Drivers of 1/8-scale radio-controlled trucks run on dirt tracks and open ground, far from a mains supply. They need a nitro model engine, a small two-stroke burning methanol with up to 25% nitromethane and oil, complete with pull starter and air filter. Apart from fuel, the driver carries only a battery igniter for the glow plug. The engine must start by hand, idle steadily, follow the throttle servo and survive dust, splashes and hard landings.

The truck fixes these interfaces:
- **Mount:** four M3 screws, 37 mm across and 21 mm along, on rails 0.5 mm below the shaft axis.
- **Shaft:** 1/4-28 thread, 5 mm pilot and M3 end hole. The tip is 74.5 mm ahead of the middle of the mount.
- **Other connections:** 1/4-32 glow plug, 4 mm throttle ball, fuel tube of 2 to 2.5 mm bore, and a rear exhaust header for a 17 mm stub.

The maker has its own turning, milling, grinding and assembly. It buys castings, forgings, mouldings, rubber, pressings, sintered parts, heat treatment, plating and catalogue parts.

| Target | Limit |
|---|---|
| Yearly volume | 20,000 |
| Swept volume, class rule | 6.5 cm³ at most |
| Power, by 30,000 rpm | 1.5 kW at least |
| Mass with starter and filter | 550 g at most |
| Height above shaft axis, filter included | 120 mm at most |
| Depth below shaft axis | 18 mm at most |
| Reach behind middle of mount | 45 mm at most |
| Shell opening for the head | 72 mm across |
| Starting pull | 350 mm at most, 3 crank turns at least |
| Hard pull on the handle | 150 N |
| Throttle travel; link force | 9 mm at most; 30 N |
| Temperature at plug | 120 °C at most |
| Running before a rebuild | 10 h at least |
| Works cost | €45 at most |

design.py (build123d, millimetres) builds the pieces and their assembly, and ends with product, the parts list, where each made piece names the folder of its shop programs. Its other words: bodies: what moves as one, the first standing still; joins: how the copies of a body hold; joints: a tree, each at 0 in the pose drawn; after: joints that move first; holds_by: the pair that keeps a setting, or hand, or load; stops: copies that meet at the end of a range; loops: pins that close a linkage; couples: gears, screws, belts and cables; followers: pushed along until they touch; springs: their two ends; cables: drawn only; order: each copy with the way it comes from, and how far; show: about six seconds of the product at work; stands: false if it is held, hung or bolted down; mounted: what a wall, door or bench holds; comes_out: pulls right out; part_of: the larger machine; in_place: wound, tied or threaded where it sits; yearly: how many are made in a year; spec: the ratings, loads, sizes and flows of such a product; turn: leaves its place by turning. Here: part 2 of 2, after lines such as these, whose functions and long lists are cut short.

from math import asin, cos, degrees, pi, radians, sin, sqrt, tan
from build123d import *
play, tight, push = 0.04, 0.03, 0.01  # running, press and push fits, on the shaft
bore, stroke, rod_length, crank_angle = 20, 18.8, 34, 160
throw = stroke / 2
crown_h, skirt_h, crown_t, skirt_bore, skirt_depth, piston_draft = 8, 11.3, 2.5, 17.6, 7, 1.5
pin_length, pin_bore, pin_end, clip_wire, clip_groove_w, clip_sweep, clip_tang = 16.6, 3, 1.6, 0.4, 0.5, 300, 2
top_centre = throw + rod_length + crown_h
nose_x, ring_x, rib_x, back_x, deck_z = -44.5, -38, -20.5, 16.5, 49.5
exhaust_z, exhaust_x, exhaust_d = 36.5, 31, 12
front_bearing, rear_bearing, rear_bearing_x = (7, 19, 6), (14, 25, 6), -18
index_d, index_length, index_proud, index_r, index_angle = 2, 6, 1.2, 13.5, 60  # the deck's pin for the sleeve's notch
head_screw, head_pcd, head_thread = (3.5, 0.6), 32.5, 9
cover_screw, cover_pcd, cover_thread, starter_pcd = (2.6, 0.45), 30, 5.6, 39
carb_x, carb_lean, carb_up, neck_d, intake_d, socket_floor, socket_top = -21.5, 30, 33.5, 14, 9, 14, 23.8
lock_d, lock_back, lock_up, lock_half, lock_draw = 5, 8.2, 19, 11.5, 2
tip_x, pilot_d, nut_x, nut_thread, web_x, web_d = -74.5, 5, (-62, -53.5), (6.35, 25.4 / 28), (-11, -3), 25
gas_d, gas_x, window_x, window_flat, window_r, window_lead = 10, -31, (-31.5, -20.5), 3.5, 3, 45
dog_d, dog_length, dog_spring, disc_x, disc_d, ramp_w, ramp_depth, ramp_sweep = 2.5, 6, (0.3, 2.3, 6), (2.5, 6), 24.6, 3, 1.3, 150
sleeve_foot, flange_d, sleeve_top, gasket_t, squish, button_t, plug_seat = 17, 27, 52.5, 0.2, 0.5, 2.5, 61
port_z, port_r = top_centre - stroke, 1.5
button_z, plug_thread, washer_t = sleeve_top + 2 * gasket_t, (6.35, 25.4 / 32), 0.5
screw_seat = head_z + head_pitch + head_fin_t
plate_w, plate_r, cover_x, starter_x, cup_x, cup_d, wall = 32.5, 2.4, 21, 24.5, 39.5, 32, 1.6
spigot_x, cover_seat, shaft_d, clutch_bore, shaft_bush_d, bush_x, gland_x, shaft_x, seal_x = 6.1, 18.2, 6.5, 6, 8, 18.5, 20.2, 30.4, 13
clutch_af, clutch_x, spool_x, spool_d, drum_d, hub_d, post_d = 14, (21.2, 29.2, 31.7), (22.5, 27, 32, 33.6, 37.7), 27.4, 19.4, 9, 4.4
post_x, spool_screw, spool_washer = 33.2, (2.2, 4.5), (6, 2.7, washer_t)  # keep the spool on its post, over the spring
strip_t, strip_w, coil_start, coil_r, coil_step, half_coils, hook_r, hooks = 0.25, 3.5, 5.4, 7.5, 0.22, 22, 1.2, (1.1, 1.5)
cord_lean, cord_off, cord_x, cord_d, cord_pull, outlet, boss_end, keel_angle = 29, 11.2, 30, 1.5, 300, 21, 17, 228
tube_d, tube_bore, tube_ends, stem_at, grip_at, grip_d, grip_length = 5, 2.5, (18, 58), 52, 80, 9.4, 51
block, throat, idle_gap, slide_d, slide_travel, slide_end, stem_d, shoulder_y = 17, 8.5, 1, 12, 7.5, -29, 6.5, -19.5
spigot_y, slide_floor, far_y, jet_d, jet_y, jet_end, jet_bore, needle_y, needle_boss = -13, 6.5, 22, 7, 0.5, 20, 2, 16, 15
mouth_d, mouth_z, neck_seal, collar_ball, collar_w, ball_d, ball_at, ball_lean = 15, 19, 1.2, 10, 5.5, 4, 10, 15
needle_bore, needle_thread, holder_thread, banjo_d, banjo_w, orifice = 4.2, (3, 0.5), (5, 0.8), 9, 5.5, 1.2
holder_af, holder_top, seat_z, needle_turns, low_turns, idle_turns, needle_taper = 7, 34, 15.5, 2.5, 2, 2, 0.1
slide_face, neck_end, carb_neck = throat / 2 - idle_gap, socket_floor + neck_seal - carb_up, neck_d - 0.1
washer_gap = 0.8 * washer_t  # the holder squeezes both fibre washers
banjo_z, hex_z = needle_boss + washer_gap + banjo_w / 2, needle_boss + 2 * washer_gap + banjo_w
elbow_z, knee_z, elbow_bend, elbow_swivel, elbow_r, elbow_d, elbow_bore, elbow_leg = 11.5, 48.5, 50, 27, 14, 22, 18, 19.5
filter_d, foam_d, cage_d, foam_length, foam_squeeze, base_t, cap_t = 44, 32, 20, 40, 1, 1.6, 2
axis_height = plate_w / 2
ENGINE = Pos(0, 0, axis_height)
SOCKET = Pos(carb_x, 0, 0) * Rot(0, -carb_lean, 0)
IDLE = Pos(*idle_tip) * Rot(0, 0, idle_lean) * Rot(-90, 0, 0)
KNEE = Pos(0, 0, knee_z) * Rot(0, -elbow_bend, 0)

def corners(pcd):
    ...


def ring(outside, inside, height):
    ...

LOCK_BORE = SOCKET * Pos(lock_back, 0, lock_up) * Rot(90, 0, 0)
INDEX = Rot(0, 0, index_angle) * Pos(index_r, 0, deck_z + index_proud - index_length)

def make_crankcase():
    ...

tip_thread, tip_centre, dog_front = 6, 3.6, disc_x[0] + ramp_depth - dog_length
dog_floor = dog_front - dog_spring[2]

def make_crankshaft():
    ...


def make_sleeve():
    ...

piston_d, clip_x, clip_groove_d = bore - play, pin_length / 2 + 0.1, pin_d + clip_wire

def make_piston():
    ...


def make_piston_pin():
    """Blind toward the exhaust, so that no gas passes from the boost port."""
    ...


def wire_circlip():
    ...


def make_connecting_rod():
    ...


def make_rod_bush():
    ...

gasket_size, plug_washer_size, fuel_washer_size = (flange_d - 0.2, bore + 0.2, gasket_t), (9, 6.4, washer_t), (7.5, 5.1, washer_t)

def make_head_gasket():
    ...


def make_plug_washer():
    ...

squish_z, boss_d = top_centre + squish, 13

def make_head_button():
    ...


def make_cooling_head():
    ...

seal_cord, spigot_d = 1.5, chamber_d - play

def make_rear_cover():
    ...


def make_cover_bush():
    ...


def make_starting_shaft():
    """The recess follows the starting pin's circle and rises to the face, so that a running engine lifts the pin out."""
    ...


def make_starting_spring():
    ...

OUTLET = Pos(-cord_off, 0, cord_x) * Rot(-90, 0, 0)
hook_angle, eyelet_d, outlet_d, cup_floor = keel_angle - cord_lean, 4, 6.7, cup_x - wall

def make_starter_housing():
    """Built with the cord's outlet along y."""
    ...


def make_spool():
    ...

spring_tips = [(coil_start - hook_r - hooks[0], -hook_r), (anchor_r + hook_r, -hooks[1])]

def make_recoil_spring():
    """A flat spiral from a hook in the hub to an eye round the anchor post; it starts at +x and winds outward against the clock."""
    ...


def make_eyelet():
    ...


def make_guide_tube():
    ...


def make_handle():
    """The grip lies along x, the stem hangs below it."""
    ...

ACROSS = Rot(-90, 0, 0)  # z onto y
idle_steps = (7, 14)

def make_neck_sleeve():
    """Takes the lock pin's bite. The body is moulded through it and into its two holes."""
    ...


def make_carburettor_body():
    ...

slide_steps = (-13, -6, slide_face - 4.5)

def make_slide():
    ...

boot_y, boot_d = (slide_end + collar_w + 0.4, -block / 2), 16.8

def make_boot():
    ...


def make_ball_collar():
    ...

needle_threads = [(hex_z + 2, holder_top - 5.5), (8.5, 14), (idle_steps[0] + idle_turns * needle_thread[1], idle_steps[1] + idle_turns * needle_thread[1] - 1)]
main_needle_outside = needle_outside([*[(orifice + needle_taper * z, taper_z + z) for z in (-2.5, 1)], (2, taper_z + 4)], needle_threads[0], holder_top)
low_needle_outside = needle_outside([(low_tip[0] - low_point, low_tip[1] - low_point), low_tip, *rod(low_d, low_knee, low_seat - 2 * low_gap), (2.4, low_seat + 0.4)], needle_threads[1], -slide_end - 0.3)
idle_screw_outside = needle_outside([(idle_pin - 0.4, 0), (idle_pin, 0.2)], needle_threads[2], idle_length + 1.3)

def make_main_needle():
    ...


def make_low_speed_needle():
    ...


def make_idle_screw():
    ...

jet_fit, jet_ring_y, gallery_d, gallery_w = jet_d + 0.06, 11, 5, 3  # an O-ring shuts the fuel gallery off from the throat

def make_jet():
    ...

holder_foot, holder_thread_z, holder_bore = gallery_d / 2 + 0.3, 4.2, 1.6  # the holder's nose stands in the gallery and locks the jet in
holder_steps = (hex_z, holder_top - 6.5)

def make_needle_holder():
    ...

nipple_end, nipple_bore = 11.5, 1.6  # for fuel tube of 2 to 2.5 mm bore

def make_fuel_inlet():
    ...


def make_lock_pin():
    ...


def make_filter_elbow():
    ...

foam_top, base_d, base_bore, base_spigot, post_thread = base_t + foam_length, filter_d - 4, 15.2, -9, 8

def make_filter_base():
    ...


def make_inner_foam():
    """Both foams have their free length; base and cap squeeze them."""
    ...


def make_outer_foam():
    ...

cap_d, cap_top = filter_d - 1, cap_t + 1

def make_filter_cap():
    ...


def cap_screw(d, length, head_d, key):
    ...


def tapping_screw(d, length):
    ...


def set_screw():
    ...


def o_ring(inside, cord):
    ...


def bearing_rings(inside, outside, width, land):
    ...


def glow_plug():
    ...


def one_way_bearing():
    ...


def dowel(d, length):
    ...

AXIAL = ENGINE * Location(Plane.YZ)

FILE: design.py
CRANK = AXIAL * Rot(0, 0, -crank_angle)
pin_y = throw * sin(radians(crank_angle))
rod_lean = degrees(asin(pin_y / rod_length))
ROD = CRANK * Pos(0, throw) * Rot(0, 0, crank_angle + rod_lean)
PISTON = ENGINE * Pos(0, 0, throw * cos(radians(crank_angle)) + rod_length * cos(radians(rod_lean)))
WRIST = PISTON * Location(Plane.YZ)
STARTER = AXIAL * Rot(0, 0, cord_lean)
SPOOL = STARTER * Rot(0, 0, hook_angle)
SPRING = SPOOL * Pos(0, 0, spool_x[3] + 0.3)

CORD = STARTER * OUTLET
CARB = ENGINE * SOCKET * Pos(0, 0, carb_up)
SLIDE = CARB * ACROSS
LOW = SLIDE * Rot(180, 0, 30)
NEEDLE = CARB * Pos(0, needle_y)
COLLAR = CARB * Pos(0, slide_end + collar_w / 2) * Rot(0, -ball_lean, 0)
LOCK = ENGINE * LOCK_BORE
ELBOW = CARB * Rot(0, 0, elbow_swivel)
FILTER = ELBOW * KNEE * Pos(0, 0, elbow_leg)


def up(z):
    return Pos(0, 0, z)


if __name__ == "__main__":
    front_inner, front_outer = bearing_rings(*front_bearing, 10.8)
    rear_inner, rear_outer = bearing_rings(*rear_bearing, 17.5)
    bush, clip, gasket, fuel_washer, needle_ring = make_rod_bush(), wire_circlip(), make_head_gasket(), ring(*fuel_washer_size), o_ring(2.5, 1)
    head_bolt, cover_bolt, starter_bolt = cap_screw(head_screw[0], 16, 6, 2.5), cap_screw(cover_screw[0], 6, 4.5, 2), cap_screw(cover_screw[0], 8, 4.5, 2)
    assembly = Compound(children=[
        ENGINE * make_crankcase(),  # Crankcase-1
        AXIAL * up(nose_x) * front_outer,  # Front bearing outer-1
        AXIAL * up(nose_x) * front_inner,  # Front bearing inner-1
        AXIAL * up(rear_bearing_x) * rear_outer,  # Rear bearing outer-1
        AXIAL * up(rear_bearing_x) * rear_inner,  # Rear bearing inner-1
        CRANK * make_crankshaft(),  # Crankshaft-1
        ROD * make_connecting_rod(),  # Connecting rod-1
        *[ROD * place * bush for place in (Pos(), Pos(0, rod_length) * Rot(0, 0, 180))],  # Rod bush
        PISTON * make_piston(),  # Piston-1
        WRIST * make_piston_pin(),  # Piston pin-1
        *[WRIST * up(side * (clip_x + clip_groove_w / 2)) * clip for side in (-1, 1)],  # Pin clip
        ENGINE * INDEX * dowel(index_d, index_length),  # Index pin-1
        ENGINE * make_sleeve(),  # Sleeve-1
        *[ENGINE * up(sleeve_top + k * gasket_t) * gasket for k in range(2)],  # Head gasket
        ENGINE * make_head_button(),  # Head button-1
        ENGINE * make_cooling_head(),  # Cooling head-1
        *[ENGINE * up(screw_seat) * place * head_bolt for place in corners(head_pcd)],  # Head screw
        ENGINE * up(plug_seat) * make_plug_washer(),  # Plug washer-1
        ENGINE * up(plug_seat + washer_t) * glow_plug(),  # Glow plug-1
        CRANK * Pos(0, throw, dog_floor) * make_starting_spring(),  # Starting spring-1
        CRANK * Pos(0, throw, dog_front) * dowel(dog_d, dog_length),  # Starting pin-1
        CRANK * make_starting_shaft(),  # Starting shaft-1
        AXIAL * make_rear_cover(),  # Rear cover-1
        AXIAL * make_cover_bush(),  # Cover bush-1
        AXIAL * up(seal_x) * o_ring(23, seal_cord),  # Cover O-ring-1
        AXIAL * up((bush_x + gland_x) / 2) * o_ring(clutch_bore, 1.2),  # Shaft O-ring-1
        *[AXIAL * up(cover_seat) * place * cover_bolt for place in corners(cover_pcd)],  # Cover screw
        SPOOL * one_way_bearing(),  # One-way bearing-1
        SPOOL * make_spool(),  # Spool-1
        SPOOL * up(spool_x[1] + 0.2) * ring(drum_d + 3 * cord_d, drum_d, 3 * cord_d),  # Cord-1
        SPRING * make_recoil_spring(),  # Recoil spring-1
        STARTER * make_starter_housing(),  # Starter housing-1
        AXIAL * up(post_x - washer_t) * ring(*spool_washer),  # Spool washer-1
        AXIAL * up(post_x - washer_t) * Rot(180, 0, 0) * tapping_screw(*spool_screw),  # Spool screw-1
        *[AXIAL * up(starter_x) * place * starter_bolt for place in corners(starter_pcd)],  # Starter screw
        CORD * make_eyelet(),  # Eyelet-1
        CORD * up(tube_ends[0]) * make_guide_tube(),  # Guide tube-1
        CORD * up(grip_at) * make_handle(),  # Handle-1
        CARB * make_carburettor_body(),  # Carburettor body-1
        CARB * make_neck_sleeve(),  # Neck sleeve-1
        CARB * up(neck_end - neck_seal / 2) * o_ring(11, 1.5),  # Neck O-ring-1
        CARB * up(-(block + neck_seal) / 2) * o_ring(14, 1.5),  # Socket O-ring-1
        LOCK * make_lock_pin(),  # Lock pin-1
        LOCK * up(lock_half) * ring(7, 3.2, washer_t),  # Lock washer-1
        LOCK * up(lock_half + washer_t) * cap_screw(3, 6, 5.5, 2.5),  # Lock screw-1
        SLIDE * make_slide(),  # Slide-1
        SLIDE * make_boot(),  # Boot-1
        COLLAR * make_ball_collar(),  # Ball collar-1
        COLLAR * Rot(180, 0, 0) * up((stem_d - play) / 2 + 3) * set_screw(),  # Set screw-1
        LOW * make_low_speed_needle(),  # Low-speed needle-1
        CARB * IDLE * make_idle_screw(),  # Idle screw-1
        SLIDE * make_jet(),  # Jet-1
        SLIDE * up(jet_ring_y) * o_ring(5, 1),  # Jet O-ring-1
        NEEDLE * make_needle_holder(),  # Needle holder-1
        NEEDLE * make_main_needle(),  # Main needle-1
        NEEDLE * up(banjo_z) * Location(Plane.YZ) * make_fuel_inlet(),  # Fuel inlet-1
        *[NEEDLE * up(z + (washer_gap - washer_t) / 2) * fuel_washer for z in (needle_boss, hex_z - washer_gap)],  # Fuel washer
        *[place * up(profile[-1][1] - 2.5) * needle_ring for place, profile in ((NEEDLE, main_needle_outside), (LOW, low_needle_outside), (CARB * IDLE, idle_screw_outside))],  # Needle O-ring
        ELBOW * make_filter_elbow(),  # Filter elbow-1
        FILTER * make_filter_base(),  # Filter base-1
        FILTER * up(base_t - foam_squeeze) * make_inner_foam(),  # Inner foam-1
        FILTER * up(base_t - foam_squeeze) * make_outer_foam(),  # Outer foam-1
        FILTER * up(foam_top) * make_filter_cap(),  # Filter cap-1
        FILTER * up(foam_top + cap_top) * ring(8, 3.2, washer_t),  # Filter washer-1
        FILTER * up(foam_top + cap_top + washer_t) * cap_screw(3, 10, 5.5, 2.5),  # Filter screw-1
    ])


def made(name, material, finish, **more):
    return {name: {"folder": name.lower().replace(" ", "_").replace("-", "_"), "material": material, "finish": finish, **more}}


def bought(name, what, **more):
    return {name: {"bought": what, **more}}


def male(thread, z0, z1):
    return {"male": True, "d": thread[0], "pitch": thread[1], "from": [0, 0, z0], "to": [0, 0, z1]}


def female(thread, z0, z1, place=Location()):
    return {"male": False, "d": thread[0], "pitch": thread[1], "from": at(place, z0), "to": at(place, z1)}


def at(place, z=0):
    return list((place * up(z)).position)


def way(place, sign=1):
    return list(Plane(place).z_dir * sign)


def put(names, source, travel=30):
    """A step of the assembly; source is a direction, or a place whose z axis it comes along."""
    return {"put": names.split(", "), "from": way(source) if isinstance(source, Location) else source, "travel": travel}


def four(name):
    return ", ".join(f"{name}-{k}" for k in range(1, 5))


def group(name, first, *steps):
    return {"group": name, "steps": [{"put": [first]}, *steps]}


def needle_joint(name, on, place, turns, holds_by):
    return {"name": name, "type": "screw", "on": on, "moves": name, "at": at(place), "axis": way(place, -1), "pitch": needle_thread[1], "range": [360 * t for t in turns],
            "comes_out": True, "holds_by": holds_by}


FRONT, REAR, ABOVE = [-1, 0, 0], [1, 0, 0], [0, 0, 1]
spool_ratio = 360 / (pi * (drum_d + cord_d))  # degrees of spool for each mm of cord
crown_now = PISTON.position.Z - axis_height + crown_h
STEEL, BRASS, ALLOY = "case-hardening steel 16MnCr5", "brass C360", "aluminium 6061-T6"
RUBBER = {"material": "silicone", "finish": "black rubber"}  # it bears methanol and nitromethane, which swell FKM
product = {
    "name": "Nitro model engine, 5.9 cm3, with pull starter",
    "yearly": 20000,
    "pieces": {
        **made("Crankcase", "aluminium A380", "#303236 paint"),
        **made("Crankshaft", STEEL, "steel"),
        **made("Connecting rod", "aluminium 7075-T6", "aluminium"),
        **made("Rod bush", "phosphor bronze", "bronze"),  # a key in the pressing jig holds the oil grooves at the eyes' sides; pressing takes 0.01 of the pins' play
        **made("Piston", "aluminium A380", "aluminium"),
        **made("Piston pin", STEEL, "steel"),
        **made("Sleeve", BRASS, "nickel"),  # each gets the piston that stops 2 to 3 mm under its rim
        **made("Head gasket", "copper", "copper"),
        **made("Head button", ALLOY, "aluminium"),
        **made("Cooling head", ALLOY, "dark grey anodised aluminium"),
        **made("Plug washer", "copper", "copper"),
        **made("Starting spring", "spring steel", "steel"),
        **made("Starting shaft", STEEL, "steel"),
        **made("Rear cover", "aluminium A380", "aluminium"),
        **made("Cover bush", "phosphor bronze", "bronze"),
        **made("Spool", "PA6", "white plastic"),
        **made("Recoil spring", "spring steel", "steel", flexible=True),
        **made("Starter housing", "PA6", "black plastic"),
        **made("Eyelet", BRASS, "brass"),
        **made("Guide tube", "TPU", "black plastic", flexible=True),
        **made("Handle", "PA6", "black plastic"),
        **made("Carburettor body", "PBT-GF30", "black plastic", threads=[female(holder_thread, jet_d / 2, needle_boss, Pos(0, needle_y)), female(needle_thread, *idle_steps, IDLE)]),
        **made("Neck sleeve", BRASS, "brass"),
        **made("Lock pin", "free-cutting steel 11SMnPb30", "blackened steel"),
        **made("Slide", ALLOY, "aluminium", threads=[female(needle_thread, *slide_steps[:2])]),
        **made("Boot", "silicone", "black rubber"),
        **made("Ball collar", ALLOY, "aluminium"),
        **made("Low-speed needle", BRASS, "brass", threads=[male(needle_thread, *needle_threads[1])]),
        **made("Idle screw", BRASS, "brass", threads=[male(needle_thread, *needle_threads[2])]),
        **made("Jet", BRASS, "brass"),
        **made("Needle holder", BRASS, "brass", threads=[male(holder_thread, holder_thread_z, needle_boss + 1), female(needle_thread, *holder_steps)]),
        **made("Main needle", BRASS, "brass", threads=[male(needle_thread, *needle_threads[0])]),
        **made("Fuel inlet", ALLOY, "aluminium"),
        **made("Filter elbow", "silicone", "black rubber"),
        **made("Filter base", "PA6", "black plastic"),
        **made("Inner foam", "foam", "yellow foam"),
        **made("Outer foam", "foam", "grey foam"),
        **made("Filter cap", "PA6", "black plastic"),
        **bought("Front bearing outer", "BEARING 607"),  # the sealed kind with C4 play
        **bought("Front bearing inner", "BEARING 607"),
        **bought("Rear bearing outer", "ball bearing 14 x 25 x 6, C4", material="bearing steel 100Cr6", finish="steel"),
        **bought("Rear bearing inner", "ball bearing 14 x 25 x 6, C4", material="bearing steel 100Cr6", finish="steel"),
        **bought("One-way bearing", "one-way roller clutch, 6 mm bore, 14 mm hexagon", material="bearing steel 100Cr6", finish="steel"),
        **bought("Glow plug", "glow plug 1/4-32 UNEF, 1.5 V, cold", material="steel", finish="nickel", threads=[male(plug_thread, 0, -5.5)]),
        **bought("Pin clip", "wire circlip with tang for a 5.5 mm piston pin, 0.4 mm wire", material="spring steel", finish="steel", flexible=True),
        **bought("Cord", "braided polyester cord 1.5 mm, 420 mm long", material="fabric", finish="white fabric"),
        **bought("Head screw", "socket cap screw M3.5 x 16", material="steel", finish="blackened steel", threads=[male(head_screw, 0, -16)]),
        **bought("Cover screw", "socket cap screw M2.6 x 6", material="steel", finish="blackened steel", threads=[male(cover_screw, 0, -6)]),
        **bought("Starter screw", "socket cap screw M2.6 x 8", material="steel", finish="blackened steel", threads=[male(cover_screw, 0, -8)]),
        **bought("Spool screw", "TAPPING 2.2x4.5"),

        **bought("Spool washer", "ISO7089 M2.5"),
        **bought("Index pin", "ISO2338 2x6"),
        **bought("Fuel washer", "vulcanised fibre sealing washer 5.1 x 7.5 x 0.5", material="vulcanised fibre", finish="red plastic"),
        **bought("Lock screw", "ISO4762 M3x6"),
        **bought("Lock washer", "ISO7089 M3"),
        **bought("Filter screw", "ISO4762 M3x10"),
        **bought("Filter washer", "washer 3.2 x 8 x 0.5", material="steel", finish="zinc steel"),
        **bought("Set screw", "ISO4026 M3x3"),
        **bought("Starting pin", "hardened dowel pin ISO 8734, 2.5 x 6", material="bearing steel 100Cr6", finish="steel"),
        **bought("Cover O-ring", "ORING 23x1.5", **RUBBER),
        **bought("Shaft O-ring", "ORING 6x1.2", material="rubber NBR", finish="black rubber"),  # its drag holds the shaft still while the engine runs
        **bought("Jet O-ring", "ORING 5x1", **RUBBER),
        **bought("Neck O-ring", "ORING 11x1.5", **RUBBER),

        **bought("Socket O-ring", "ORING 14x1.5", **RUBBER),
        **bought("Needle O-ring", "ORING 2.5x1", **RUBBER),
    },
    "bodies": {
        "frame": ["Crankcase-1"],
        "crank": ["Crankshaft-1", "Front bearing inner-1", "Rear bearing inner-1", "Starting spring-1"],
        "starting pin": ["Starting pin-1"],
        "starting shaft": ["Starting shaft-1"],
        "rod": ["Connecting rod-1", "Rod bush-1", "Rod bush-2"],
        "piston": ["Piston-1", "Piston pin-1", "Pin clip-1", "Pin clip-2"],
        "spool": ["Spool-1", "One-way bearing-1", "Cord-1"],
        "handle": ["Handle-1", "Guide tube-1"],
        "slide": ["Slide-1", "Ball collar-1", "Set screw-1"],
        "main needle": ["Main needle-1", "Needle O-ring-1"],
        "low needle": ["Low-speed needle-1", "Needle O-ring-2"],
        "idle screw": ["Idle screw-1", "Needle O-ring-3"],
    },
    # Cover, starter, lock and set screws go in with medium thread lock
    "joins": [
        *[[f"{end} bearing outer-1", "Crankcase-1", "press"] for end in ("Front", "Rear")],
        *[[f"Rod bush-{k}", "Connecting rod-1", "press"] for k in (1, 2)],
        *[[f"Pin clip-{k}", "Piston-1", "snap"] for k in (1, 2)],
        ["Cover bush-1", "Rear cover-1", "press"], ["Eyelet-1", "Starter housing-1", "press"], ["Guide tube-1", "Handle-1", "press"], ["Cord-1", "Spool-1", "linked"],
        ["Jet-1", "Carburettor body-1", "press"], ["Carburettor body-1", "Neck sleeve-1", "overmould"], ["Index pin-1", "Crankcase-1", "press"],
        # Boot and elbow are stretched by 5 to 12% over beads, and the truck's builder adds a cable tie at each end of the elbow
        ["Boot-1", "Carburettor body-1", "snap"], ["Filter elbow-1", "Carburettor body-1", "snap"], ["Filter base-1", "Filter elbow-1", "snap"],
    ],
    "joints": [
        {"name": "crank", "type": "hinge", "on": "frame", "moves": "crank", "at": at(AXIAL), "axis": FRONT, "holds_by": "load"},
        {"name": "big end", "type": "hinge", "on": "crank", "moves": "rod", "at": at(ROD), "axis": FRONT},
        {"name": "piston", "type": "slide", "on": "frame", "moves": "piston", "at": at(PISTON), "axis": ABOVE, "range": [port_z - crown_now, top_centre - crown_now]},
        # The guide tube pulls right out of its socket, and the handle stays on the cord: the cord's knotted end stops the pull, and the recoil spring returns it
        {"name": "pull", "type": "slide", "on": "frame", "moves": "handle", "at": at(CORD, tube_ends[0]), "axis": way(CORD), "range": [0, cord_pull], "comes_out": True, "holds_by": "hand"},
        {"name": "starting pin", "type": "slide", "on": "crank", "moves": "starting pin", "at": at(ROD), "axis": FRONT, "range": [0, ramp_depth]},
        {"name": "starting shaft", "type": "hinge", "on": "frame", "moves": "starting shaft", "at": at(AXIAL, bush_x), "axis": FRONT},
        {"name": "spool", "type": "hinge", "on": "frame", "moves": "spool", "at": at(AXIAL, cord_x), "axis": FRONT},
        # The truck's servo and link move the slide both ways and hold it
        {"name": "throttle", "type": "slide", "on": "frame", "moves": "slide", "at": at(SLIDE), "axis": way(SLIDE, -1), "range": [0, slide_travel], "holds_by": "hand"},
        needle_joint("main needle", "frame", NEEDLE, (-9, needle_turns), ["Needle O-ring-1", "Needle holder-1"]),
        needle_joint("low needle", "slide", LOW, (-10, low_turns), ["Needle O-ring-2", "Slide-1"]),
        needle_joint("idle screw", "frame", CARB * IDLE, (-13, idle_turns), ["Needle O-ring-3", "Carburettor body-1"]) | {"after": {"throttle": 1.5}},  # screwed in, it pushes the slide open
    ],
    "loops": [{"between": ["rod", "piston"], "at": at(PISTON), "axis": FRONT}],
    "couples": [{"follows": "spool", "drive": "pull", "ratio": spool_ratio, "cable": True}],
    "followers": [{"joint": "starting pin", "between": ["Starting pin-1", "Starting shaft-1"], "toward": -1}],
    "stops": [{"joint": "pull", "at": 0, "between": ["Guide tube-1", "Eyelet-1"]}, {"joint": "main needle", "at": 360 * needle_turns, "between": ["Main needle-1", "Needle holder-1"]},
              {"joint": "low needle", "at": 360 * low_turns, "between": ["Low-speed needle-1", "Jet-1"]}, {"joint": "idle screw", "at": 360 * idle_turns, "between": ["Idle screw-1", "Carburettor body-1"]},
              *[{"joint": "throttle", "at": end, "between": ["Slide-1", "Idle screw-1"]} for end in (0, slide_travel)]],
    "springs": [{"copy": "Recoil spring-1", "from": ["frame", at(SPRING * Pos(*spring_tips[1]), strip_w / 2)], "to": ["spool", at(SPRING * Pos(*spring_tips[0]), strip_w / 2)]},
                {"copy": "Starting spring-1", "from": ["crank", at(ROD, dog_floor)], "to": ["starting pin", at(ROD, dog_front)]},
                {"copy": "Boot-1", "from": ["frame", at(SLIDE, boot_y[1])], "to": ["slide", at(SLIDE, boot_y[0])]}],  # a bellows that follows the slide, and no return spring
    "cables": [{"d": cord_d, "finish": "white fabric", "through": [["spool", at(CORD), way(CORD)], ["frame", at(CORD, outlet), way(CORD)], ["handle", at(CORD, grip_at + 1), way(CORD)]]}],
    "order": [
        {"put": ["Crankcase-1"]},
        put("Front bearing outer-1, Front bearing inner-1", FRONT),
        put("Rear bearing outer-1, Rear bearing inner-1", REAR, 55),
        put("Crankshaft-1", REAR, 110),
        group("rod", "Connecting rod-1", put("Rod bush-1, Rod bush-2", FRONT)),
        group("piston", "Piston-1", put("Pin clip-1", FRONT), put("@rod", [0, 0, -1]), put("Piston pin-1", REAR), put("Pin clip-2", REAR)),
        {"put": ["@piston"], "turn": {"at": at(PISTON), "axis": [0, -1, 0], "angle": 7.5}, "path": [[0, 0, 65]]},  # as one, with the big end swung onto the crankpin
        put("Index pin-1", ABOVE),
        put("Sleeve-1", ABOVE, 40), put("Head gasket-1", ABOVE), put("Head gasket-2", ABOVE), put("Head button-1", ABOVE), put("Cooling head-1", ABOVE),
        put(four("Head screw"), ABOVE, 60), put("Plug washer-1", ABOVE, 45), put("Glow plug-1", ABOVE, 50),
        put("Starting spring-1", REAR, 45), put("Starting pin-1", REAR, 40),
        group("cover", "Rear cover-1", put("Shaft O-ring-1", FRONT), put("Cover bush-1", FRONT), put("Cover O-ring-1", FRONT), put("Starting shaft-1", FRONT)),
        put("@cover", REAR), put(four("Cover screw"), REAR), put("One-way bearing-1", REAR),
        group("reel", "Spool-1", {"put": ["Cord-1"], "in_place": "wound"}),
        group("handle", "Handle-1", put("Guide tube-1", way(CORD, -1))),
        group("starter", "Starter housing-1", put("Eyelet-1", CORD), put("Recoil spring-1", FRONT), put("@reel", FRONT), put("Spool washer-1", FRONT), put("Spool screw-1", FRONT), put("@handle", CORD)),
        put("@starter", REAR), put(four("Starter screw"), REAR),
        group("main needle", "Main needle-1", put("Needle O-ring-1", NEEDLE)),
        group("low needle", "Low-speed needle-1", put("Needle O-ring-2", LOW)),
        group("idle screw", "Idle screw-1", put("Needle O-ring-3", CARB * IDLE)),
        group("jet", "Jet-1", put("Jet O-ring-1", SLIDE)),
        group("carburettor", "Neck sleeve-1", put("Carburettor body-1", CARB), put("@jet", LOW, 40), put("Slide-1", LOW), put("@idle screw", CARB * IDLE), put("@low needle", LOW, 45), put("Boot-1", LOW),
              put("Ball collar-1", LOW), put("Set screw-1", way(COLLAR, -1), 10), put("Fuel washer-1", CARB), put("Fuel inlet-1", CARB), put("Fuel washer-2", CARB),
              put("Needle holder-1", CARB), put("@main needle", CARB), put("Socket O-ring-1", way(CARB, -1))),
        put("Lock pin-1", LOCK), put("Neck O-ring-1", CARB), put("@carburettor", CARB), put("Lock washer-1", LOCK), put("Lock screw-1", LOCK),
        put("Filter elbow-1", CARB),
        group("filter", "Filter base-1", put("Inner foam-1", FILTER, 45), put("Outer foam-1", FILTER, 45), put("Filter cap-1", FILTER), put("Filter washer-1", FILTER), put("Filter screw-1", FILTER)),
        put("@filter", FILTER),
    ],
    "show": [
        {"move": {"throttle": slide_travel / 4}, "seconds": 0.6},
        {"move": {"pull": 150, "starting shaft": 150 * spool_ratio, "crank": 150 * spool_ratio}, "seconds": 1.4, "steady": True},
        {"move": {"pull": 0, "crank": 1800}, "seconds": 1.2, "steady": True},
        {"move": {"throttle": slide_travel, "crank": 3600}, "seconds": 1.6, "steady": True},
        {"move": {"throttle": 0, "crank": 4680}, "seconds": 1.2, "steady": True},
    ],
    "spec": {
        "grams": 480,
        "mates": [["Head button-1", "1/4-32"], ["Crankshaft-1", "1/4-28"], ["Crankshaft-1", "M3"]],
        "work": [{"drive": "pull", "by": "hand", "out": "spool", "travel": cord_pull * spool_ratio, "newtons": 800}],
        "loads": [{"joint": "pull", "newtons": 150}, {"joint": "throttle", "newtons": 30}, {"joint": "piston", "newtons": 1300}, {"joint": "crank", "newton_metres": 0.9}],
        "flows": [
            {"of": "air", "bar": 0.2, "in": at(FILTER, base_spigot), "out": at(AXIAL, web_x[0]), "bore": 6,
             "open": {"throttle": slide_travel, "crank": 360 - window_lead - crank_angle}, "shut": {"crank": 180 - window_lead - crank_angle}},
            # The main needle runs 2.5 turns off its seat, where it leaves 0.2 mm2; four turns further out its tip is clear of the seat
            {"of": "methanol", "bar": 0.2, "in": at(NEEDLE * up(banjo_z) * Location(Plane.YZ), nipple_end - 1), "out": at(SLIDE, jet_y + 3), "bore": 0.3,
             "open": {"throttle": slide_travel, "main needle": -1440}, "shut": {"main needle": 360 * needle_turns}},
            {"of": "gas", "bar": 40, "in": at(ENGINE, squish_z + 1), "out": at(AXIAL * Pos(0, exhaust_z), exhaust_x - 1), "bore": 6,
             "open": {"crank": 180 - crank_angle}, "shut": {"crank": 360 - crank_angle}},
            # The crankcase stays shut off from the exhaust while the piston pin passes the ports
            {"of": "air", "bar": 0.3, "in": at(AXIAL, web_x[0]), "out": at(AXIAL * Pos(0, exhaust_z), exhaust_x - 1), "bore": 1.5,
             "open": {"crank": 180 - crank_angle}, "shut": {"crank": 80 - crank_angle}},
        ],
    },
    "stands": False,
    "mounted": ["Crankcase-1"],
    "part_of": "radio-controlled truck",
}
